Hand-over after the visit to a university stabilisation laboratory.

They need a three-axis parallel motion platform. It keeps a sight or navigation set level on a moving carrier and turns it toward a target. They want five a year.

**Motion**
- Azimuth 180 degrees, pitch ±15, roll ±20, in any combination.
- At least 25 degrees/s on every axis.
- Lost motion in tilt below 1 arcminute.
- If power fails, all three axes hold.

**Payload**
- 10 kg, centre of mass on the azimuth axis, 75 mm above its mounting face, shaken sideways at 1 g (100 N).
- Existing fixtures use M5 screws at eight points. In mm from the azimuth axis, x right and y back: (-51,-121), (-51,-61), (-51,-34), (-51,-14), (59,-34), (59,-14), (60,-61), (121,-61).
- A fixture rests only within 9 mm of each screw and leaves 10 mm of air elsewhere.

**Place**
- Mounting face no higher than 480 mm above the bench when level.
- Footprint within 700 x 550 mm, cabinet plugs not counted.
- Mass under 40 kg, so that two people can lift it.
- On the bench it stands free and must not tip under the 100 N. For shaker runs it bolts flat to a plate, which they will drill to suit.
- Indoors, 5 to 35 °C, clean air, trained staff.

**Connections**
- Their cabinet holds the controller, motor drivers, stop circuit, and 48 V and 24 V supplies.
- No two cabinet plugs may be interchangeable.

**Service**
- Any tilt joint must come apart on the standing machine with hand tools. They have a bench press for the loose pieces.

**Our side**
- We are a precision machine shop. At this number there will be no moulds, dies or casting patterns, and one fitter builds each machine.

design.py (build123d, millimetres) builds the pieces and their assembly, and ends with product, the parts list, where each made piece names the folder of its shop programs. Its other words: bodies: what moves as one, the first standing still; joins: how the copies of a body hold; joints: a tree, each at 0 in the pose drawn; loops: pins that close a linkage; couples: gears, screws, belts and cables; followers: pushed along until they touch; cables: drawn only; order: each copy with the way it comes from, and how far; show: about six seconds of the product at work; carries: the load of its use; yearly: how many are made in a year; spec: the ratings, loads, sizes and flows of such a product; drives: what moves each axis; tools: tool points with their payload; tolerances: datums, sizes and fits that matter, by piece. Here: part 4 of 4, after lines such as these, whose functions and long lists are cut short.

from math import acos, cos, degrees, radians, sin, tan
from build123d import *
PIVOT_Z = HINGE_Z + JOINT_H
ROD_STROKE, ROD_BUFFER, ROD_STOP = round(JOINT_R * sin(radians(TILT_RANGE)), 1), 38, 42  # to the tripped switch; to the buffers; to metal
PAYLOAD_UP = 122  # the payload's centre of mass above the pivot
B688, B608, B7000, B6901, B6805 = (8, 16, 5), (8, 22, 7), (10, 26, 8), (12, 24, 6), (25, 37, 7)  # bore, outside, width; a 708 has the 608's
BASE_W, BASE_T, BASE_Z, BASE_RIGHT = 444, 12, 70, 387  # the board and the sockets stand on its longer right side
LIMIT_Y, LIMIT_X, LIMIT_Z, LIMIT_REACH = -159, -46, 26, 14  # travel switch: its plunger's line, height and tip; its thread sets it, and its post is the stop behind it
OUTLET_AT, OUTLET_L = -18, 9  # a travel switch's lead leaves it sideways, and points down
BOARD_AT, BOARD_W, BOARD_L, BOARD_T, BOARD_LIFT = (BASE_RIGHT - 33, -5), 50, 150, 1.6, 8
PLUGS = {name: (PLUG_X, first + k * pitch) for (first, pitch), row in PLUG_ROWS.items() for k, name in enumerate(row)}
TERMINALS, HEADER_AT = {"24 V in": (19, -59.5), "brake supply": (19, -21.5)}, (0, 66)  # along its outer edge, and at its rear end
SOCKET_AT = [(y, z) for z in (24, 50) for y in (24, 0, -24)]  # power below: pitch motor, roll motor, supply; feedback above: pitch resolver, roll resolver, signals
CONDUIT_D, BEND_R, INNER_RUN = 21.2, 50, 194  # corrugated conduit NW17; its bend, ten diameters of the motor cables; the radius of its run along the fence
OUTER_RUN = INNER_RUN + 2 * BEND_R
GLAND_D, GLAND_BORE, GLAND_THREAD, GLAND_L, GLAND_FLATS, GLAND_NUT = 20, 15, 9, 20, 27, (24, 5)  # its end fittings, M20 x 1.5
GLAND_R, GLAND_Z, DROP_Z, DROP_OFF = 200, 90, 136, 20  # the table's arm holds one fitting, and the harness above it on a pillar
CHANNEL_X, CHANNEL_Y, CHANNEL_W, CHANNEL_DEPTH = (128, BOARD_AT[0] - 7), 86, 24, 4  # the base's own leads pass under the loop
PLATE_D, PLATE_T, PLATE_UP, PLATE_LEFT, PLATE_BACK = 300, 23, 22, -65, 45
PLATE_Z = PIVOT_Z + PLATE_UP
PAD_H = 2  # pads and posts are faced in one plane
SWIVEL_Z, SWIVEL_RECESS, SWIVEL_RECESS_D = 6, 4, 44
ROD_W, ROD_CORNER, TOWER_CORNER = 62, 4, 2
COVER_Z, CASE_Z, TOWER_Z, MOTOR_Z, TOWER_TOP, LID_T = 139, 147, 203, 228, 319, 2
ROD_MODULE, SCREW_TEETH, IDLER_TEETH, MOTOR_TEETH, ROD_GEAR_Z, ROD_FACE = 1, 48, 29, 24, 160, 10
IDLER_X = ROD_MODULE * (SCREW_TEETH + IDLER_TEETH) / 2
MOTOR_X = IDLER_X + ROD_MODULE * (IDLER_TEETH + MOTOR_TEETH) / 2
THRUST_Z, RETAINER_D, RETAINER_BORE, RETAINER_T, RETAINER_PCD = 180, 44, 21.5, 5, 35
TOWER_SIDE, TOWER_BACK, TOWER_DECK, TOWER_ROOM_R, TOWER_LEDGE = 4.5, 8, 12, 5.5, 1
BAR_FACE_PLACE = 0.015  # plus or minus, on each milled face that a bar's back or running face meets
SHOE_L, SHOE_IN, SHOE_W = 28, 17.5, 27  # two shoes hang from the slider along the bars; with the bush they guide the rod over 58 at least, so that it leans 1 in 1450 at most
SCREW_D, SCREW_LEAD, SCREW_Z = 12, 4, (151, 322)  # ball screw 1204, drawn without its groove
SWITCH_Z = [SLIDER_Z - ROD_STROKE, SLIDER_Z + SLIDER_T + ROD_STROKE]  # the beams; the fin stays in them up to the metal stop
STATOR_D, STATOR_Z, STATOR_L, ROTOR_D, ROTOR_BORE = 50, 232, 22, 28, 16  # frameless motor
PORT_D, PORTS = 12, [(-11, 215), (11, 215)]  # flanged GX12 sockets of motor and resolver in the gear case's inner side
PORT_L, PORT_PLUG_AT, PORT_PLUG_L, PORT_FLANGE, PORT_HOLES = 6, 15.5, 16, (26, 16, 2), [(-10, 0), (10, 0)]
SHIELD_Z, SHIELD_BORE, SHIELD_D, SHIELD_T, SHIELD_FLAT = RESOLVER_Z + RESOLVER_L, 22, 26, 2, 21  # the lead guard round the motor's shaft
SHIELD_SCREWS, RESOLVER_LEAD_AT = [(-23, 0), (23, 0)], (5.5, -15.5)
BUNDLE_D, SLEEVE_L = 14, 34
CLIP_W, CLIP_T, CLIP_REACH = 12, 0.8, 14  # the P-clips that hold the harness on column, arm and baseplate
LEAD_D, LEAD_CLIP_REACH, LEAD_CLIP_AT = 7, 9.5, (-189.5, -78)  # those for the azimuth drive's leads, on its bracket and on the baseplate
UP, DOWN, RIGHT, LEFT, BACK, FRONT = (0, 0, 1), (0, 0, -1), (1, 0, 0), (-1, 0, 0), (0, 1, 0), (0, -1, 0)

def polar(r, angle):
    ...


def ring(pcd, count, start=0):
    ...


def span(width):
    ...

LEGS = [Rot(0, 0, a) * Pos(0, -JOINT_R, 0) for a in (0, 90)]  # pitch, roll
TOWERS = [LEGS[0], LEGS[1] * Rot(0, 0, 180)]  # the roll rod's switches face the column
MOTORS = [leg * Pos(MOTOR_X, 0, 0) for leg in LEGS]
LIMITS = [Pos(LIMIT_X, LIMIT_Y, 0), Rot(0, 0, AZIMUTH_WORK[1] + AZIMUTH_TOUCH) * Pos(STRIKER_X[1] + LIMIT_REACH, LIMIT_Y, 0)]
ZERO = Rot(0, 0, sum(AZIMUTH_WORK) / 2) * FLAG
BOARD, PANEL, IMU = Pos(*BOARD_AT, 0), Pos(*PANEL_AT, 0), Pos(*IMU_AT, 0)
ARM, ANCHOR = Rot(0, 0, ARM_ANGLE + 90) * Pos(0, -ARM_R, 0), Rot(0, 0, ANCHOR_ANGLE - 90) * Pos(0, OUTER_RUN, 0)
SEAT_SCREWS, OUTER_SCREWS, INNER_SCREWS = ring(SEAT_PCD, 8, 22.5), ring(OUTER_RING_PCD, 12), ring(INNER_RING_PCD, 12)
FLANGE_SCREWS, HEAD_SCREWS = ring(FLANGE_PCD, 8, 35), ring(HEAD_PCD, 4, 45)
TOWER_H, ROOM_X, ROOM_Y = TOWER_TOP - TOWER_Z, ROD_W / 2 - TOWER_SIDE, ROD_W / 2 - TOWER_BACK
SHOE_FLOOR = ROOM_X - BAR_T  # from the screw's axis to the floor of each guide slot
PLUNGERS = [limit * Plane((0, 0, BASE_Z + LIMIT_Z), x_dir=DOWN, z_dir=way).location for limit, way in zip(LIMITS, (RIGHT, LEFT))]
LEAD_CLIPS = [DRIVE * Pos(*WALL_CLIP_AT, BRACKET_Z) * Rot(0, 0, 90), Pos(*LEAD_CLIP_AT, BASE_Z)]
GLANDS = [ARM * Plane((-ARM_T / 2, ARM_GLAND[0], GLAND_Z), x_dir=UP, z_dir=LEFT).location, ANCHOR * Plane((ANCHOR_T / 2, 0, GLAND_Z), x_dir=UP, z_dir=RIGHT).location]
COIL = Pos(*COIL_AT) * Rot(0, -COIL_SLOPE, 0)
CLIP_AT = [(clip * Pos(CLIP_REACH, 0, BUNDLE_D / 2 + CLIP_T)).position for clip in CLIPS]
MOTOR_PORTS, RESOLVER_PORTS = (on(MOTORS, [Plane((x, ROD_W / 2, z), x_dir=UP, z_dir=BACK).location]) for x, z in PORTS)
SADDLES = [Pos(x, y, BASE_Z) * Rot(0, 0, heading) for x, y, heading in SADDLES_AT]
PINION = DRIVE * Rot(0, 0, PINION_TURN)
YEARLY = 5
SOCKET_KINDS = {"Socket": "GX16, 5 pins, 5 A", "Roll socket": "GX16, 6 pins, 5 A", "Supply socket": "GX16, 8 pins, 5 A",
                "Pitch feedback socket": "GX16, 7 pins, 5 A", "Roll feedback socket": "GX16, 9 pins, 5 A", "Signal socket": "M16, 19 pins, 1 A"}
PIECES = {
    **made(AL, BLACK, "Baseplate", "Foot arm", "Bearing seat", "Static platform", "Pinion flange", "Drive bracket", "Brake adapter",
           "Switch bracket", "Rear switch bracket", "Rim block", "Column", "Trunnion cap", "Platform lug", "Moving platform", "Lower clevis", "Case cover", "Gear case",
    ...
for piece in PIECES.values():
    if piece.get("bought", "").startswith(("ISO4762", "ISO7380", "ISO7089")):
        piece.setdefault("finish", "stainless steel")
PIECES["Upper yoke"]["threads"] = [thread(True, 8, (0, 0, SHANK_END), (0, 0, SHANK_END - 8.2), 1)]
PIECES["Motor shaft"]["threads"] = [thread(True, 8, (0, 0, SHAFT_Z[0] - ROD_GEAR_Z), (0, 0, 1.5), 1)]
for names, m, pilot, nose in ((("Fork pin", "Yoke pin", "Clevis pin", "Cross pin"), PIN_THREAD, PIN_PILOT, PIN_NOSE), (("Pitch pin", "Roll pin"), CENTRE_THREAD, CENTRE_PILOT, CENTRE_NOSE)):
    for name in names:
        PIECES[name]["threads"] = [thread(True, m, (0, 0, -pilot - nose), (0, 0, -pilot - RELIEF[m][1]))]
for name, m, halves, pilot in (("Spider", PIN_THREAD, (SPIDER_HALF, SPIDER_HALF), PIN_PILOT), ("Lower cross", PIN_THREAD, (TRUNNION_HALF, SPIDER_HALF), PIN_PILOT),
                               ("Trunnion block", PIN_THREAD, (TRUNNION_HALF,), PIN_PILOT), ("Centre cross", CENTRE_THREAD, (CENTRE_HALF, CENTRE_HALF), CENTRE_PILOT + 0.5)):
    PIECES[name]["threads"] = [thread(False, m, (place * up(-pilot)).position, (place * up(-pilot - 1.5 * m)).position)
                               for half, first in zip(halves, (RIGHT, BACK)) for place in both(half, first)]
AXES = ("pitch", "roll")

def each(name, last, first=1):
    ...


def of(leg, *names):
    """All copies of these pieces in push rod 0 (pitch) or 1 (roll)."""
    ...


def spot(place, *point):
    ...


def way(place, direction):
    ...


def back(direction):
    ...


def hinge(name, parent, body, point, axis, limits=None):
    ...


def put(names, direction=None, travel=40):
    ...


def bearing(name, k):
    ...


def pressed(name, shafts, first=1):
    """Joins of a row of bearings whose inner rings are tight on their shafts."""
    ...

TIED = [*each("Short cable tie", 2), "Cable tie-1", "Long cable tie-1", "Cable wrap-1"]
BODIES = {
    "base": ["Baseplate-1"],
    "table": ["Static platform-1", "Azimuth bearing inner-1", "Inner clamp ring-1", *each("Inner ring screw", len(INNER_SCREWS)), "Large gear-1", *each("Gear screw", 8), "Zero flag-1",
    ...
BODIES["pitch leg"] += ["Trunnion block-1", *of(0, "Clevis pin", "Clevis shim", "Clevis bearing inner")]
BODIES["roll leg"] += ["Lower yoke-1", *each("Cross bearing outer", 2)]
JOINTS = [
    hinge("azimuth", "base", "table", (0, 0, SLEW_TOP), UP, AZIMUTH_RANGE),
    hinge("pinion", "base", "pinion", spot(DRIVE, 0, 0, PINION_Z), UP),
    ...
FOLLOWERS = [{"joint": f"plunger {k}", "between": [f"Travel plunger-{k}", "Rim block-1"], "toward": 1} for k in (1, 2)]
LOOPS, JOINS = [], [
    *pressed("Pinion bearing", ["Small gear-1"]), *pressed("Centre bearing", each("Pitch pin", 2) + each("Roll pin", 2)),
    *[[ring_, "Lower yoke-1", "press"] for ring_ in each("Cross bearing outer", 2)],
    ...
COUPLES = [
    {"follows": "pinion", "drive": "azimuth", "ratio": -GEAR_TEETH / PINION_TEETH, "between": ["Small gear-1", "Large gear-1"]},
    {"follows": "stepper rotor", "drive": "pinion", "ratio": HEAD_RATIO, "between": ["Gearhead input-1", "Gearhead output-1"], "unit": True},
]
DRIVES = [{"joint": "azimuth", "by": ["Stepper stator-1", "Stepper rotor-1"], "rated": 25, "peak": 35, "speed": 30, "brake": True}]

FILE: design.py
for leg, axis in enumerate(AXES):
    frame, n, two = LEGS[leg], leg + 1, 2 * leg + 1
    JOINTS += [
        {"name": f"{axis} rod", "type": "slide", "on": f"{axis} leg", "moves": f"{axis} rod", "at": spot(frame, 0, 0, TOWER_TOP - TOWER_DECK), "axis": list(UP), "range": [-ROD_STROKE, ROD_STROKE]},
        hinge(f"{axis} screw", f"{axis} leg", f"{axis} screw", spot(frame, 0, 0, THRUST_Z + B7000[2]), UP),
        hinge(f"{axis} idler", f"{axis} leg", f"{axis} idler", spot(frame, IDLER_X, 0, ROD_GEAR_Z), UP),
        hinge(f"{axis} rotor", f"{axis} leg", f"{axis} rotor", spot(frame, MOTOR_X, 0, MOTOR_Z), UP),
        hinge(f"{axis} spider", f"{axis} rod", f"{axis} spider", spot(frame, 0, 0, PIVOT_Z), way(frame, BACK)),
        hinge(f"{axis} yoke", f"{axis} spider", f"{axis} yoke", spot(frame, 0, 0, PIVOT_Z), way(frame, RIGHT)),
    ]
    LOOPS += [{"between": [f"{axis} yoke", "platform"], "at": spot(frame, 0, 0, PLATE_Z + SWIVEL_Z + k * B608[2]), "axis": list(UP)} for k in (0, 2)]  # both ends of the swivel
    COUPLES += [
        {"follows": f"{axis} screw", "drive": f"{axis} rod", "ratio": -360 / SCREW_LEAD, "between": [f"Ball screw-{n}", f"Ball nut-{n}"], "unit": True},
        {"follows": f"{axis} idler", "drive": f"{axis} screw", "ratio": -SCREW_TEETH / IDLER_TEETH, "between": [f"Idler-{n}", f"Screw gear-{n}"]},
        {"follows": f"{axis} rotor", "drive": f"{axis} idler", "ratio": -IDLER_TEETH / MOTOR_TEETH, "between": [f"Motor pinion-{n}", f"Idler-{n}"]},
    ]
    DRIVES += [{"joint": f"{axis} rod", "by": [f"Motor stator-{n}", f"Motor rotor-{n}"], "rated": 800, "peak": 1200, "speed": 100, "brake": True}]
    JOINS += [
        *[[ring_, f"{seat}-{n}", "press"] for name, seat in (("Fork", "Rod fork"), ("Yoke", "Upper yoke"), ("Clevis", "Lower clevis")) for ring_ in of(leg, f"{name} bearing outer")],
        *pressed("Idler bearing", [f"Idler-{n}"] * 2, two), *pressed("Motor bearing", [f"Motor shaft-{n}"], two + 1),
        [f"Motor bearing outer-{two}", f"Gear case-{n}", "press"],  # its inner ring, like those of screw and swivel, is clamped by a locknut
        *[[pin, f"Gear case-{n}", "press"] for pin in of(leg, "Cover dowel", "Tower dowel")],  # m6 in H7, tapped in and shut in blind holes
        [f"Rod bush-{n}", f"Tower-{n}", "press"], *[[buffer, f"Slider-{n}", "press"] for buffer in of(leg, "Buffer")],
        [f"Motor stator-{n}", f"Motor housing-{n}", "glue"], [f"Motor rotor-{n}", f"Motor shaft-{n}", "glue"],
        [f"Resolver stator-{n}", f"Gear case-{n}", "glue"], [f"Resolver rotor-{n}", f"Motor shaft-{n}", "glue"],
    ]


def from_both_sides(items, direction, travel):
    return [put(item, side, travel) for item, side in zip(items, (direction, back(direction)))]


def eye_group(name, piece, hinge_name, first, direction):
    """A fork with its two bearings, which are pressed in on the bench."""
    return {"group": name, "steps": [put(piece), *from_both_sides([bearing(f"{hinge_name} bearing", first + k) for k in (0, 1)], direction, 12)]}


def pin_steps(hinge_name, first, direction):
    """A hinge's two pins, each with its shim pack slipped on under its head."""
    pins = [f"{hinge_name} pin-{first + k}" for k in (0, 1)]
    return [*[{"group": pin.lower(), "steps": [put(pin), put(pin.replace("pin", "shim"), side, 18)]} for pin, side in zip(pins, (back(direction), direction))],
            *from_both_sides([f"@{pin.lower()}" for pin in pins], direction, 20)]


def rod_steps(leg):
    """One push rod, built on the bench."""
    axis, n, two = AXES[leg], leg + 1, 2 * leg + 1
    along, inward, tower_x, tower_front = way(LEGS[leg], RIGHT), way(LEGS[leg], BACK), way(TOWERS[leg], RIGHT), way(TOWERS[leg], FRONT)
    motor_key = way(MOTORS[leg] * Rot(0, 0, 180 / MOTOR_TEETH), RIGHT)
    bars, bar_screws, foot_screws, pillars = of(leg, "Guide bar"), of(leg, "Bar screw"), of(leg, "Bar foot screw"), of(leg, "Switch pillar")
    buffers, tower_screws = of(leg, "Buffer"), of(leg, "Tower screw")
    ram = [put([f"Ball screw-{n}", f"Ball nut-{n}"]), put(f"Slider-{n}", UP, 105), put(buffers[:4], UP, 8), put(buffers[4:], DOWN, 8),
           put(f"Rod tube-{n}", UP, 70), put(of(leg, "Nut screw"), DOWN, 30)]
    tower = [put(f"Tower-{n}"), put(f"Rod bush-{n}", DOWN, 116), put(bars, tower_front, 40),
             put(bar_screws[:2] + foot_screws[:1], tower_x, 12), put(bar_screws[2:] + foot_screws[1:], back(tower_x), 12)]
    rotor = [put(f"Motor shaft-{n}"), put(f"Resolver rotor-{n}", DOWN, 60), put(f"Motor rotor-{n}", UP, 80),  # each is bonded against its side of the collar, and cures there
             put(bearing("Motor bearing", two + 1), UP, 55)]
    motor = [put(f"Motor housing-{n}"), put(f"Motor stator-{n}", DOWN, 35)]
    idler = [put(f"Idler-{n}"), *from_both_sides([bearing("Idler bearing", two + k) for k in (0, 1)], DOWN, 8)]
    cover = [put(f"Case cover-{n}"), put(("Trunnion block-1", "@lower yoke")[leg], DOWN, 10), put(of(leg, "Yoke screw"), UP, 20)]
    forks = [eye_group(f"{axis} fork", f"Rod fork-{n}", "Fork", two, inward)]
    if leg:
        forks += [eye_group("lower yoke", "Lower yoke-1", "Cross", 1, inward)]
        cover += [put("Lower cross-1", DOWN, 25), *pin_steps("Cross", 1, inward)]
    steps = [
        put(f"Gear case-{n}"), put(bearing("Screw bearing", two), UP, 30), put(bearing("Screw bearing", two + 1), UP, 30), put(f"Bearing retainer-{n}", UP, 20),
        put(of(leg, "Retainer screw"), UP, 20), put(of(leg, "Tower dowel"), UP, 12), put(of(leg, "Cover dowel"), DOWN, 12),
        put(bearing("Motor bearing", two), UP, 55), put(f"Resolver stator-{n}", UP, 45), put(f"Lead guard-{n}", UP, 30), put(of(leg, "Lead guard screw"), UP, 30),
        put(f"@{axis} rotor", UP, 80), put(f"@{axis} motor", UP, 90), put(of(leg, "Motor screw"), UP, 20),  # the leads are drawn out through the open ports as the housing comes down
        put(of(leg, "Motor socket", "Resolver socket"), inward, 10), put(of(leg, "Socket screw"), inward, 10),  # each is soldered outside, and pushed in without turning
        put([f"Rod brake body-{n}", f"Rod brake plates-{n}", f"Rod brake disc-{n}"], UP, 50), put(of(leg, "Rod brake screw"), UP, 45),
        put(f"@{axis} ram", UP, 170),
        {"put": [f"Screw key-{n}"], "path": [[4 * v for v in along], [0, 0, -30]]}, {"put": [f"Motor key-{n}"], "path": [[4 * v for v in motor_key], [0, 0, -30]]},
        put(f"Screw gear-{n}", DOWN, 40), put(f"Screw locknut-{n}", DOWN, 20), put(f"Motor pinion-{n}", DOWN, 40), put(f"Pinion nut-{n}", DOWN, 20),
        put(f"@{axis} idler", DOWN, 40),
        put(f"@{axis} tower", UP, 155), put(tower_screws[2:], DOWN, 70),  # its front is still open, so the bars are seen into the slider
        put(f"Switch plate-{n}", tower_front, 20), put(tower_screws[:2], DOWN, 70), put(of(leg, "Side screw"), tower_front, 16),
        put(f"@{axis} cover", DOWN, 15), put(of(leg, "Cover screw"), DOWN, 20),
        *[put([f"Rod switch-{k}", f"Rod switch plug-{k}"], tower_front, 20) for k in (two, two + 1)], put(pillars, tower_front, 12),
        put(f"Wiper-{n}", UP, 40), put(f"Tower cover-{n}", UP, 40), put(of(leg, "Tower cover screw"), UP, 12), put(f"Home sensor-{n}", UP, 10), put(of(leg, "Home sensor screw"), UP, 14),
        put(f"@{axis} fork", UP, 10), put(of(leg, "Fork screw"), UP, 50), *from_both_sides(of(leg, "Fork keeper"), inward, 12),
        put(f"Spider-{n}", UP, 25), *pin_steps("Fork", two, inward),
    ]
    groups = (("ram", ram), ("tower", tower), ("rotor", rotor), ("motor", motor), ("idler", idler), ("cover", cover), ("push rod", steps))
    return [*forks, *[{"group": f"{axis} {name}", "steps": group} for name, group in groups], put(f"@{axis} push rod", back(inward), 100),
            *pin_steps("Clevis", two, along), *pin_steps("Yoke", two, along), put(of(leg, "Motor plug", "Resolver plug"), inward, 8)]


def centre_steps(first, direction, pins):
    """Each pin gets its bearing on the bench, and is screwed into the cross with it."""
    sides = (direction, back(direction))
    return [*[{"group": pin.lower(), "steps": [put(pin), put(bearing("Centre bearing", k), side, 10)]} for k, (pin, side) in enumerate(zip(pins, sides), first)],
            *from_both_sides([f"@{pin.lower()}" for pin in pins], direction, 40),
            *[step for k, side in enumerate(sides, first) for step in (put(f"Centre shim-{k}", side, 10), put(f"Trunnion cap-{k}", side, 14),
                                                                     put(each("Trunnion cap screw", 4 * k, 4 * k - 3), side, 14))]]


# Screws are set with medium thread locker. Gears, ball screws and guide bars are greased. Nothing is pressed on the standing machine: a hinge comes apart with a hex key.
# Each hinge is first closed with its thinnest shim packs, and its end play is read on a dial gauge; the packs are then made up, alike on both sides, to a preload of 0 to 0.02.
# The baseplate lies on trestles until its feet go on. For shaking it is bolted flat by its edge holes, without the feet and their arms, whose screws use six of these holes.
# A cover shuts off the mesh of the azimuth gears. Their other teeth run open, as on a test bench: hands stay away while the contactor is in.
ORDER = [
    put("Baseplate-1"), put(each("Wall dowel", 2), UP, 12),
    put("Bearing seat-1", UP), put(each("Seat screw", 8), UP), put(bearing("Azimuth bearing", 1), UP), put("Outer clamp ring-1", UP), put(each("Outer ring screw", len(OUTER_SCREWS)), UP),
    put("Switch carrier-1", UP), put(each("Carrier screw", 2), DOWN, 15), put("Zero switch-1", UP), put(each("Zero switch screw", 2), UP), put(each("Saddle", len(SADDLES)), UP),
    put("Pinion flange-1", UP), put(each("Flange screw", 8), UP),
    put(["Switch bracket-1", "Rear switch bracket-1"], UP), put(each("Bracket dowel", 2), UP), put("Bracket washer-1", UP), put(["Bracket screw-1", "Rear bracket screw-1"], UP),
    *[step for k, place in enumerate(PLUNGERS, 1) for step in (
        {"group": f"travel switch {k}", "steps": [put([f"Travel switch-{k}", f"Travel plunger-{k}"]), put(f"Travel switch nut-{k}", way(place, UP), 30)]},
        put(f"@travel switch {k}", way(place, DOWN), 30))],
    *[eye_group(f"{axis} {name}", f"{piece}-{leg + 1}", name.title(), 2 * leg + 1, way(LEGS[leg], RIGHT))
      for leg, axis in enumerate(AXES) for name, piece in (("clevis", "Lower clevis"), ("yoke", "Upper yoke"))],
    {"group": "table", "steps": [put("Static platform-1"), put("Large gear-1", DOWN), put(each("Gear screw", 8), DOWN), put("Zero flag-1", DOWN), put(each("Flag screw", 2), DOWN),
                                 put("Column-1", UP), put(each("Column screw", 4), DOWN, 55), *[put(f"@{axis} clevis", UP) for axis in AXES], put(each("Clevis screw", 8), UP)]},
    put("@table", UP, 50), put("Harness clip-1", FRONT, 10), put("Clip screw-1", FRONT, 12), put("Inner clamp ring-1", DOWN, 25), put(each("Inner ring screw", len(INNER_SCREWS)), DOWN, 25),
    put("Centre cross-1", UP), *centre_steps(1, RIGHT, each("Pitch pin", 2)),
    {"group": "platform", "steps": [put("Moving platform-1"), put(each("Platform lug", 2), DOWN), put(each("Lug screw", 4), DOWN),
                                    *[put(bearing("Swivel bearing", k), UP, 25) for k in range(1, 5)], *[put(f"@{axis} yoke", DOWN) for axis in AXES], put(each("Swivel nut", 2), UP, 15),
                                    put(each("Swivel cap", 2), UP, 15), put(each("Swivel cap screw", 8), UP, 15)]},
    put("@platform", UP, 60), *centre_steps(3, BACK, each("Roll pin", 2)),
    put("Front loop guide-1", UP, 45), put("Rear loop guide-1", UP, 45), *[put(guide, UP, 30) for guide in each("Outer loop guide", 2)], put(each("Guide screw", 12), UP, 15),

    *[{"group": name, "steps": [put(holder), put(f"Conduit fitting-{k}", way(gland, UP), 12), put(f"Fitting nut-{k}", way(gland, DOWN), 10), *more]}
      for k, (name, holder, gland, more) in enumerate(zip(("arm", "anchor"), ("Harness arm-1", "Conduit anchor-1"), GLANDS,
                                                          ([put("Clip pillar-1", way(ARM, RIGHT), 10), put("Clip nut-1", way(ARM, LEFT), 10)], [])), 1)],
    put("@arm", UP, 35), put(each("Arm screw", 2), UP, 15), put("@anchor", UP, 15), put(each("Anchor screw", 2), UP, 15),
    *rod_steps(1), *rod_steps(0),
    put("Inertial unit-1", FRONT, 80), put(each("Inertial unit screw", 2), DOWN, 14), put("Rim block-1", FRONT), put(each("Rim screw", 2), UP, 45),
    put(each("Striker screw", 2), FRONT, 10), put("Harness clip-3", way(ARM, RIGHT), 10), put("Clip screw-3", way(ARM, RIGHT), 12),
    {"group": "small gear", "steps": [put("Small gear-1"), put(bearing("Pinion bearing", 1), DOWN, 10)]},
    {"group": "drive bracket", "steps": [put("Drive bracket-1"), put("Gear cover-1", DOWN, 15), put(each("Gear cover screw", 2), DOWN, 30)]},
    put("@small gear", UP, 50), put("@drive bracket", UP, 70), put(each("Wall screw", 2), UP, 75),
    {"group": "gearhead", "steps": [put(["Gearhead case-1", "Gearhead output-1", "Gearhead input-1"]), put("Pinion key-1", way(PINION, RIGHT), 8)]},
    put("@gearhead", UP), put("Pinion set screw-1", way(PINION, LEFT), 12),
    *[{"put": [name], "path": [[0, 0, 18], [x, y, 0]]} for name, (x, y) in zip(each("Gearhead screw", 4), HEAD_SCREWS)],
    put(each("Lead clip", 2), UP, 10), put(each("Clip screw", 5, 4), UP, 12),
    put(["Stepper front-1", "Stepper stator-1", "Stepper rear-1", "Stepper rotor-1"], UP), put(each("Stepper screw", 4), UP, 55),
    put("Brake adapter-1", UP, 60), put(each("Adapter screw", 4), UP, 20),
    put(["Azimuth brake body-1", "Azimuth brake yoke-1", "Azimuth brake knob-1", *each("Azimuth brake sleeve", 3), "Azimuth brake disc-1"], UP, 55), put(each("Brake screw", 3), UP, 55),
    put(each("Board pillar", 6), UP, 15), put("Interface board-1", UP, 15), put(each("Guard pillar", 6), UP, 25), put("Board guard-1", UP, 15), put(each("Guard screw", 6), UP, 15),
    put("Socket bracket-1", UP, 15), put(each("Panel screw", 2), UP, 15),
    *[step for k, name in enumerate(SOCKET_KINDS, 1) for step in (put(f"{name}-1", RIGHT, 20), put(f"Socket nut-{k}", LEFT, 15))],
    put("Harness clip-2", UP, 10), put("Clip screw-2", UP, 12), put(each("Foot arm", 3), DOWN, 15),
    put(each("Foot arm washer", 6), UP, 10), put(each("Foot arm screw", 6), UP, 35), put(each("Foot nut", 4), DOWN, 15), put(each("Foot", 4), DOWN, 35),
    {"put": [*TIED, "Coil tie-1"], "in_place": "tied"},
]

# Electrics. The controller, the servo and stepper drivers, both supplies with their fuses and the stop circuit stand in a cabinet of their own.
#   Stop: the button's two channels go to a safety relay with a reset button, which watches its two contactors. They open the 48 V and the brake supply, and close them
#     again only on a reset. So the button cuts the drives and closes the brakes, and releasing it starts nothing.
#   48 V, 11 A peak, through the contactors: pitch driver -> Socket-1 -> Motor plug-1; roll driver -> Roll socket -> Motor plug-2 (2.8 A, held to 4.2 A, 0.5 mm2 cores);
#     stepper driver -> Supply socket -> stepper (2 A a phase).
#   Resolvers, 7 V: Resolver plug-1 -> Pitch feedback socket -> pitch driver; Resolver plug-2 -> Roll feedback socket -> roll driver. No insert carries both power and feedback.
#   Screens: motor cables have three phases, earth and a braid; resolver cables three twisted pairs and a braid. Each braid has a pin of its own in every plug, and is earthed at its
#     driver. A motor's earth core and braid are also joined to its sockets' shells, which bear on masked metal of gear case and bracket. In the bundle the DC leads lie between the two kinds.
#   Brake supply, 24 V 1.3 A, through the contactors -> Supply socket -> the board's 2 A fuse -> three brakes (azimuth 0.83 A, rods 0.25 A each). The board reports it to the
#     controller. Each brake's transistor follows its driver's brake output, which rises only once the motor holds torque; a 33 V suppressor lets the coil drop out fast.
#   24 V, 0.3 A -> Supply socket -> the board's 1 A fuse -> four rod switches, two travel switches, the zero switch, two home sensors and the inertial unit.
#   Signals: the board's latched header -> Signal socket. The six limits go to the drivers' overtravel inputs, and a broken lead reads as a tripped one.
# The table's leads gather in a clip on the column, arch outward, drop past the gear through the clip on the arm, and turn into the fitting below it. From there they lie loose in 540 of
# highly flexible corrugated PA12 conduit, and fill under half of it. It runs clockwise along the fence, turns back, and follows the outer guides to the anchor. As the table turns,
# the bend rolls between the two walls from -54 to 19 degrees. The arm pushes level with the conduit and along it, and at most 160 of the pushed run lies outside the kerb.
# The loop is drawn as it lies at rest, where its bend begins at the fitting and is at its tightest, over nine diameters of the motor cables
BEND_ANGLE, REST_BEND, LOOP_Z = -48.5, (OUTER_RUN - GLAND_R) / 2, BASE_Z + CONDUIT_D / 2
BEND = Rot(0, 0, BEND_ANGLE) * Pos(GLAND_R + REST_BEND, 0, LOOP_Z)
RISER = [tuple(CLIP_AT[0] + (0, 0, dz)) for dz in (-9, 7)] + [(45, -51, 291), (57, -54, 298)]
ARCH = [(71, -56, 300), (84, -56, 303), (110, -57, 297), (129, -58, 279), (146, -59, 247), (165, -68, 221), (179, -80, 198),
        *[tuple(CLIP_AT[2] + (0, 0, dz)) for dz in (CLIP_W / 2 + SLEEVE_L, 0, -24)],
        *[spot(GLANDS[0], x, 0, z) for x, z in ((6.5, -24.4), (0, -GLAND_THREAD))]]
HANK = [(71, -56, 299), (84, -56, 301), (103, -54, 287), (120, -54, 272), (128, -54, 259), (136, -54, 242), (148, -54, 210), (154, -54, 186), (142, -54, 173), (129, -54, 186),
        (133, -54, 212), (128, -54, 239), (119, -54, 253), (104, -54, 263), (90, -54, 269), (70, -54, 272), (58, -54, 282), (60, -55, 294)]  # spare length of the grey leads, folded
LOOP = [("table", [spot(GLANDS[0], 0, 0, z) for z in (5, GLAND_L)]),
        ("base", [*[spot(BEND, *polar(REST_BEND, 180 + 20 * k), lift) for k, lift in enumerate((7, 5, 3, 1.5, 0.5, 0, 0, 0, 0, 0))],
                  *[(*polar(OUTER_RUN, a), LOOP_Z + lift) for a, lift in ((-44, 0), (-35, 0), (-23, 0), (-11, 0), (-2, 0.5), (6, 2.5), (13, 6), (18, 8.5))],
                  *[spot(GLANDS[1], 0, 0, z) for z in (GLAND_L, 5)]])]
TAIL = [spot(GLANDS[1], 0, 0, -GLAND_THREAD), (257, 152, 88), (264, 169, 83), (281, 176, 79), *[tuple(CLIP_AT[1] + (dx, 0, 0)) for dx in span(CLIP_W)]]
TO_BOARD = [(-30, 177, 84), (-17, 164, 99), (-13, 140, 111), (-13, 116, 111), (-12, 87, 101)]
LAY = {"pitch motor": (-2.5, 3.7), "roll motor": (2.5, 3.7), "pitch resolver": (-2.4, -4.5), "roll resolver": (2.4, -4.5), "pitch brake": (-5.7, 1), "roll brake": (5.7, 1),
       "pitch low": (-3.7, -0.6), "roll low": (3.7, -0.6), "pitch high": (-5.1, -2.7), "roll high": (5.1, -2.7), "pitch home": (-1.3, 0.1), "roll home": (1.3, 0.1),
       "inertial unit": (0, -2.3)}  # where each lead lies in the bundle's section
UNDER_GEAR, FLAT_Z, SUNK_Z, LANE = 127, BASE_Z + 2.3, BASE_Z - CHANNEL_DEPTH + 1.5, 2.7  # the flat runs: their radius, heights and spacing
WHITE, GREY, ORANGE, PLAIN = "white plastic", "#b4b8c2 plastic", "#f0641e plastic", "black plastic"


def run(body, points, place=Location()):
    return [(body, (place * Pos(*p)).position) for p in points]


def headings(points):
    return [(points[min(k + 1, len(points) - 1)] - p).normalized() if k == 0 else (p - points[k - 1]).normalized() if k == len(points) - 1
            else ((points[k + 1] - p).normalized() + (p - points[k - 1]).normalized()).normalized() for k, p in enumerate(points)]


def strand(stops, lay, spread=1):
    """One lead of a bundle: it keeps its place beside the bundle's middle, without a twist."""
    (bodies, points), side, beside = zip(*stops), Vector(BACK), []
    for body, p, t in zip(bodies, points, headings(points)):
        side = (side - t * side.dot(t)).normalized()
        beside.append((body, p + (side * lay[0] + t.cross(side) * lay[1]) * spread))
    return beside


def cable(d, finish, start, *runs, end):
    """A cable through the points of its runs, which leaves and arrives in the directions given."""
    bodies, points = zip(*[stop for stretch in runs for stop in stretch])
    ways = [Vector(start).normalized(), *headings(points)[1:-1], Vector(end)]
    return {"d": d, "finish": finish, "through": [[body, [round(v, 1) for v in p], [round(v, 2) for v in h]] for body, p, h in zip(bodies, points, ways)]}


def to_plug(name, *before):
    """Down into a plug of the board; before: the points that it comes by, measured from the plug."""
    return run("base", [*before, (0, 0, 10), (0, 0, 0)], BOARD * Pos(*PLUGS[name], BASE_Z + BOARD_LIFT + BOARD_T))


def to_socket(k, dy, dz):
    return run("base", [(x, SOCKET_AT[k][0] + dy, BASE_Z + SOCKET_AT[k][1] + dz) for x in (-24, -8.5)], PANEL)


def in_conduit():
    return [stop for body, points in LOOP for stop in run(body, points)]


def harness(name, d, finish, start, source, socket=None, folded=False):
    """From a device on the table, along the bundle and through the conduit, to a socket or to its plug."""
    lay, onward = LAY[name], run("base", TO_BOARD, BOARD) * (socket is None)
    trunk = strand(run("table", RISER), lay) + strand(run("table", HANK), lay, 0.8) * folded + strand(run("table", ARCH) + in_conduit() + run("base", TAIL) + onward, lay)
    if socket is None:
        return cable(d, finish, start, source, trunk, to_plug(name, (3 + lay[1] / 3, 18, 21 - lay[0] / 2), (1, 7, 19.5 - lay[0] / 3)), end=DOWN)
    entry = to_socket(socket, 0, 0)
    return cable(d, finish, start, source, trunk, [("base", (trunk[-1][1] + entry[0][1]) / 2)], entry, end=RIGHT)


def motor_leads(leg, resolver):
    """From the plug on the gear case, and up between the rods."""
    outside = (([(47, -51, 247)], [(69, -53, 243), (50, -50, 248)]),
               ([(51, 46, 246), (48, 22, 247), (47, -14, 234), (44, -40, 238)], [(53, 68, 248), (52, 24, 253), (51, -14, 239), (48, -40, 241)]))[leg][resolver]
    return run(f"{AXES[leg]} leg", [(PORT_PLUG_L, 0, PORT_PLUG_AT)], (MOTOR_PORTS, RESOLVER_PORTS)[resolver][leg]) + run("table", outside)


def switch_leads(leg, high):
    z = SWITCH_Z[high]
    if leg:
        return run("roll leg", [(65, -26, z), (64, -33, z), (60, -42, z + (-8 if high else 7))]) + run("table", [(57, -45, 260), (49, -46, 246)] if high else [(49, -47, 238)])
    return (run("pitch leg", [(26, -135, z), (33, -135, z + (-2 if high else 3)), (38, -134, 272 if high else 240), *[(39, -131, 262)] * (1 - high),
                              (39, -122, 270 + 3 * high), (38, -105, 281 + 3 * high), (39, -84, 279 + 3 * high)]) + run("table", [(41, -70, 258 + 3 * high), (42, -58, 246 + 3 * high)]))


def under_gear(first, last, lane):
    return run("base", [(*polar(UNDER_GEAR + lane * LANE, first + (last - first) * k / 4), FLAT_Z) for k in range(5)])


def saddled(k, lane):
    return run("base", [(x, lane * LANE, FLAT_Z - BASE_Z) for x in (-5, 5)], SADDLES[k])


def channelled(lane):
    """Down into the baseplate's channel, and along it under the loop."""
    return run("base", [(x, CHANNEL_Y + lane * LANE, z) for x, z in [(CHANNEL_X[0], FLAT_Z), (CHANNEL_X[0] + 16, SUNK_Z + 0.8)]
                        + [(x, SUNK_Z) for x in (CHANNEL_X[0] + 26, CHANNEL_X[0] + 36, CHANNEL_X[1] - 42, CHANNEL_X[1] - 32)] + [(CHANNEL_X[1] - 22, SUNK_Z + 0.3)]])


def up_to_plug(name, lane):
    """Out of the channel, and under the guard to a plug of the board."""
    y = CHANNEL_Y + lane * LANE
    rise = run("base", [(-16, y, 74), (lane / 2 - 10, y - 3, 91), (lane / 2 - 7, 66, 102), (lane / 2 - 7, 54, 104)], Pos(BOARD_AT[0], 0, 0))
    return channelled(lane) + rise + to_plug(name, (8 + lane / 2, 34, 24.5), (8 + lane / 2, 22, 24), (2, 8, 20))


HOME_LEAD_Z, OUTLET_Z = TOWER_TOP + LID_T + 7, BASE_Z + LIMIT_Z - OUTLET_L
# The stepper's leads hang straight down to the tie that shuts their spare length in a small coil. With the brake's lead they pass the clip on the bracket, and go down its far side.
STEPPER_EXIT = (-100, -121.8, 233)
STEPPER_LEADS = [(-102, -112, 224), (-103, -111, 203),
                 *[spot(COIL, x, 0, z) for x, z in ((-16, 14), (-9, 5.5), (0, 3.4), (9, 6.5), (20, 12), (31, 7), (33, -4), (23, -12), (10, -7), (0, -3.4), (-10, -5), (-21, -13))]]
CLIPPED = [[spot(clip, LEAD_CLIP_REACH, y, LEAD_D / 2 + CLIP_T) for y in span(CLIP_W)] for clip in LEAD_CLIPS]
DRIVE_LEADS = [(-133, -110, 150), (-141, -111, 138), *CLIPPED[0], (-173, -111, 129), (-177, -110, 116), (-178, -108, 94), (-179, -99, 79), *CLIPPED[1], (-182, -40, 74)]
DRIVE_LAY = ring(4.4, 5)
CABLES = [
    *[cable(d, PLAIN, start, run(f"{axis} leg", [*winding, *[(side * u, v, h) for u, v, h in ((17, -15, 219), (23, -3, 217.5), (21, 9, 216), (14, 17, z))], (x, ROD_W / 2 - PORT_L, z)], MOTORS[leg]),
            end=way(MOTORS[leg], BACK))  # from the windings round the outside of the lead guard; pulled straight, they let their sockets out to be soldered
      for leg, axis in enumerate(AXES) for (d, start, side, winding), (x, z) in zip(((3, DOWN, -1, [(-5, -19, STATOR_Z), (-8, -19.5, 223)]),
                                                                                    (2.5, UP, 1, [(*RESOLVER_LEAD_AT, SHIELD_Z), (8.5, -16.5, 216)])), PORTS)],
    cable(CONDUIT_D, PLAIN, way(GLANDS[0], UP), in_conduit(), end=way(GLANDS[1], DOWN)),  # the conduit itself
    *[harness(f"{axis} motor", 5, WHITE, UP, motor_leads(leg, False), leg) for leg, axis in enumerate(AXES)],
    *[harness(f"{axis} resolver", 3.5, GREY, UP, motor_leads(leg, True), 3 + leg, folded=True) for leg, axis in enumerate(AXES)],
    harness("pitch brake", 2.5, ORANGE, BACK, run("pitch leg", [(60, -77, 292), (58, -67, 285)]) + run("table", [(55, -62, 260), (47, -57, 246)])),
    harness("roll brake", 2.5, ORANGE, LEFT, run("roll leg", [(76.5, 65, 292), (62, 60, 290)]) + run("table", [(48, 30, 275), (46, -10, 254), (47, -34, 244), (43, -42, 247)])),
    *[harness(f"{axis} {end}", 2.5, GREY, way(TOWERS[leg], RIGHT), switch_leads(leg, high), folded=True) for leg, axis in enumerate(AXES) for high, end in enumerate(("low", "high"))],
    harness("pitch home", 2.5, GREY, LEFT, run("pitch leg", [(-3.5, -76, HOME_LEAD_Z), (-14, -73, HOME_LEAD_Z - 1), (-19, -63, 318), (-14, -58, 295)])
            + run("table", [(0, -55, 262), (17, -53, 246), (30, -50, 247)]), folded=True),
    harness("roll home", 2.5, GREY, BACK, run("roll leg", [(124, 3.5, HOME_LEAD_Z), (120, 18, 325), (104, 26, 324), (84, 19, 324), (76, 2, 324), (80, -15, 324), (88, -31, 325),
                                                           (90, -39, 316), (102, -41, 303), (96, -44, 292)]) + run("table", [(76, -46, 282), (60, -48, 254), (46, -48, 245)]), folded=True),
    harness("inertial unit", 3, GREY, BACK, run("platform", [(-35, -85, 396), (-42, -66, 390)])  # slack beside the column takes up the tilt
            + run("table", [(-58, -50, 362), (-56, -32, 335), (-50, 0, 300), (-44, 46, 276), (0, 50, 262), (40, 47, 252), (47, 20, 243), (46, -25, 236), (46, -44, 243)])),
    *[cable(2.6, colour, BACK, run("base", [(lay[1], 0, lay[0])], Pos(*STEPPER_EXIT)), strand(run("base", STEPPER_LEADS + DRIVE_LEADS), lay), saddled(0, 1 - k),
            under_gear(155, 62, 1 - k), saddled(1, 1 - k), channelled(2.5 - k),
            run("base", [(k - 41, -65 - 2 * k, 73), (2.7 * k - 41, -51, 78), (2 * k - 38, -35 - k, 90)], PANEL), to_socket(2, 3.5 - 2.3 * k, 2), end=RIGHT)
      for k, (colour, lay) in enumerate(zip(("#f0508c plastic", "#28c8dc plastic", "#28a078 plastic", PLAIN), DRIVE_LAY))],
    cable(2.5, PLAIN, LEFT, run("base", [(-153, -150, 275), (-165, -141, 262), (-160, -124, 225), (-141, -111, 190), (-131, -107, 166)]),
          strand(run("base", DRIVE_LEADS), DRIVE_LAY[4]), saddled(0, 2),
          under_gear(155, 62, 2), saddled(1, 2), up_to_plug("azimuth brake", 3.5), end=DOWN),
    cable(2, PLAIN, DOWN, run("base", [(OUTLET_AT, 0, OUTLET_Z), (OUTLET_AT, 2, 77), (OUTLET_AT - 0.5, 11, 71.2), (OUTLET_AT, 24, 71.5)], LIMITS[0]), saddled(3, 0),  # between flange and bracket
          run("base", [(-47, -107, FLAT_Z)]), under_gear(266, 318, 0), saddled(4, 0), under_gear(340, 378, 0), run("base", [(117, 64, FLAT_Z)]), up_to_plug("travel 1", -3.5), end=DOWN),
    cable(2, PLAIN, DOWN, run("base", [(-OUTLET_AT, 0, OUTLET_Z), (-OUTLET_AT, 2, 77), (-OUTLET_AT, 12, 72), (-OUTLET_AT - 2, 38, 75.5)], LIMITS[1]), under_gear(94, 58, -3),
          saddled(2, 0.5), up_to_plug("travel 2", -1.5), end=DOWN),
    cable(2, PLAIN, way(ZERO, FRONT), run("base", [(4, -3.3, 77), (5, -14, 75.5)], ZERO), under_gear(102, 58, -4), saddled(2, -0.5), up_to_plug("zero", -2.5), end=DOWN),
    *[cable(3, PLAIN, RIGHT, run("base", [(x + 2, y, 84), (x + 11, y + 9, 83), (x + 11, 20, 72.5 + 3 * k), (x + 10, 70, 72.5 + 3 * k), (12, 92, 76 + 3 * k), (-4, 108, 83 + 3 * k),
                                          (-11, 130, 86 + 3 * k)], BOARD), to_socket(2, 1.5 - 3 * k, -2), end=RIGHT) for k, (x, y) in enumerate(TERMINALS.values())],
    cable(4.5, GREY, BACK, run("base", [(HEADER_AT[0], BOARD_L / 2, 83.5), (2, 96, 90), (1, 114, 108), (-1, 133, 118)], BOARD), to_socket(5, 0, 0)[1:], end=RIGHT),
]

# The faces that set the slider's play: the tower's walls, and the floors of the guide slots. Each pair is finished by one cutter in one set-up.
TOLERANCES = {piece: {"features": [{"at": [side * x, 0, z], "place": BAR_FACE_PLACE} for side in (-1, 1)]}
              for piece, x, z in (("Tower", ROOM_X, TOWER_H / 2), ("Slider", SHOE_FLOOR, -SHOE_L / 2))}

product = {
    "name": "Three-axis parallel motion platform", "yearly": YEARLY, "pieces": PIECES, "bodies": BODIES, "joins": JOINS, "joints": JOINTS, "loops": LOOPS,
    "couples": COUPLES, "followers": FOLLOWERS, "drives": DRIVES, "order": ORDER, "cables": CABLES, "tolerances": TOLERANCES,
    "tools": [{"on": "Moving platform-1", "at": [0, 0, PLATE_Z + PLATE_T + PAD_H], "payload_kg": 10}],
    "show": [{"move": {"pitch rod": 24}, "seconds": 1}, {"move": {"pitch rod": -24, "azimuth": 30}, "seconds": 1.5}, {"move": {"pitch rod": 0, "roll rod": 32, "azimuth": 70}, "seconds": 1.5},
             {"move": {"pitch rod": 12, "roll rod": -32, "azimuth": 35}, "seconds": 1.5}, {"move": {"pitch rod": 0, "roll rod": 0, "azimuth": 0}, "seconds": 1.2}],
    "carries": [{"on": ["Moving platform-1"], "newtons": 100}],
    "spec": {"grams": 34000, "volts": 48,
             "loads": [{"on": "Moving platform-1", "newtons": 100, "way": list(RIGHT), "at": [0, 0, PIVOT_Z + PAYLOAD_UP]}]},  # the payload, shaken at 1 g
}
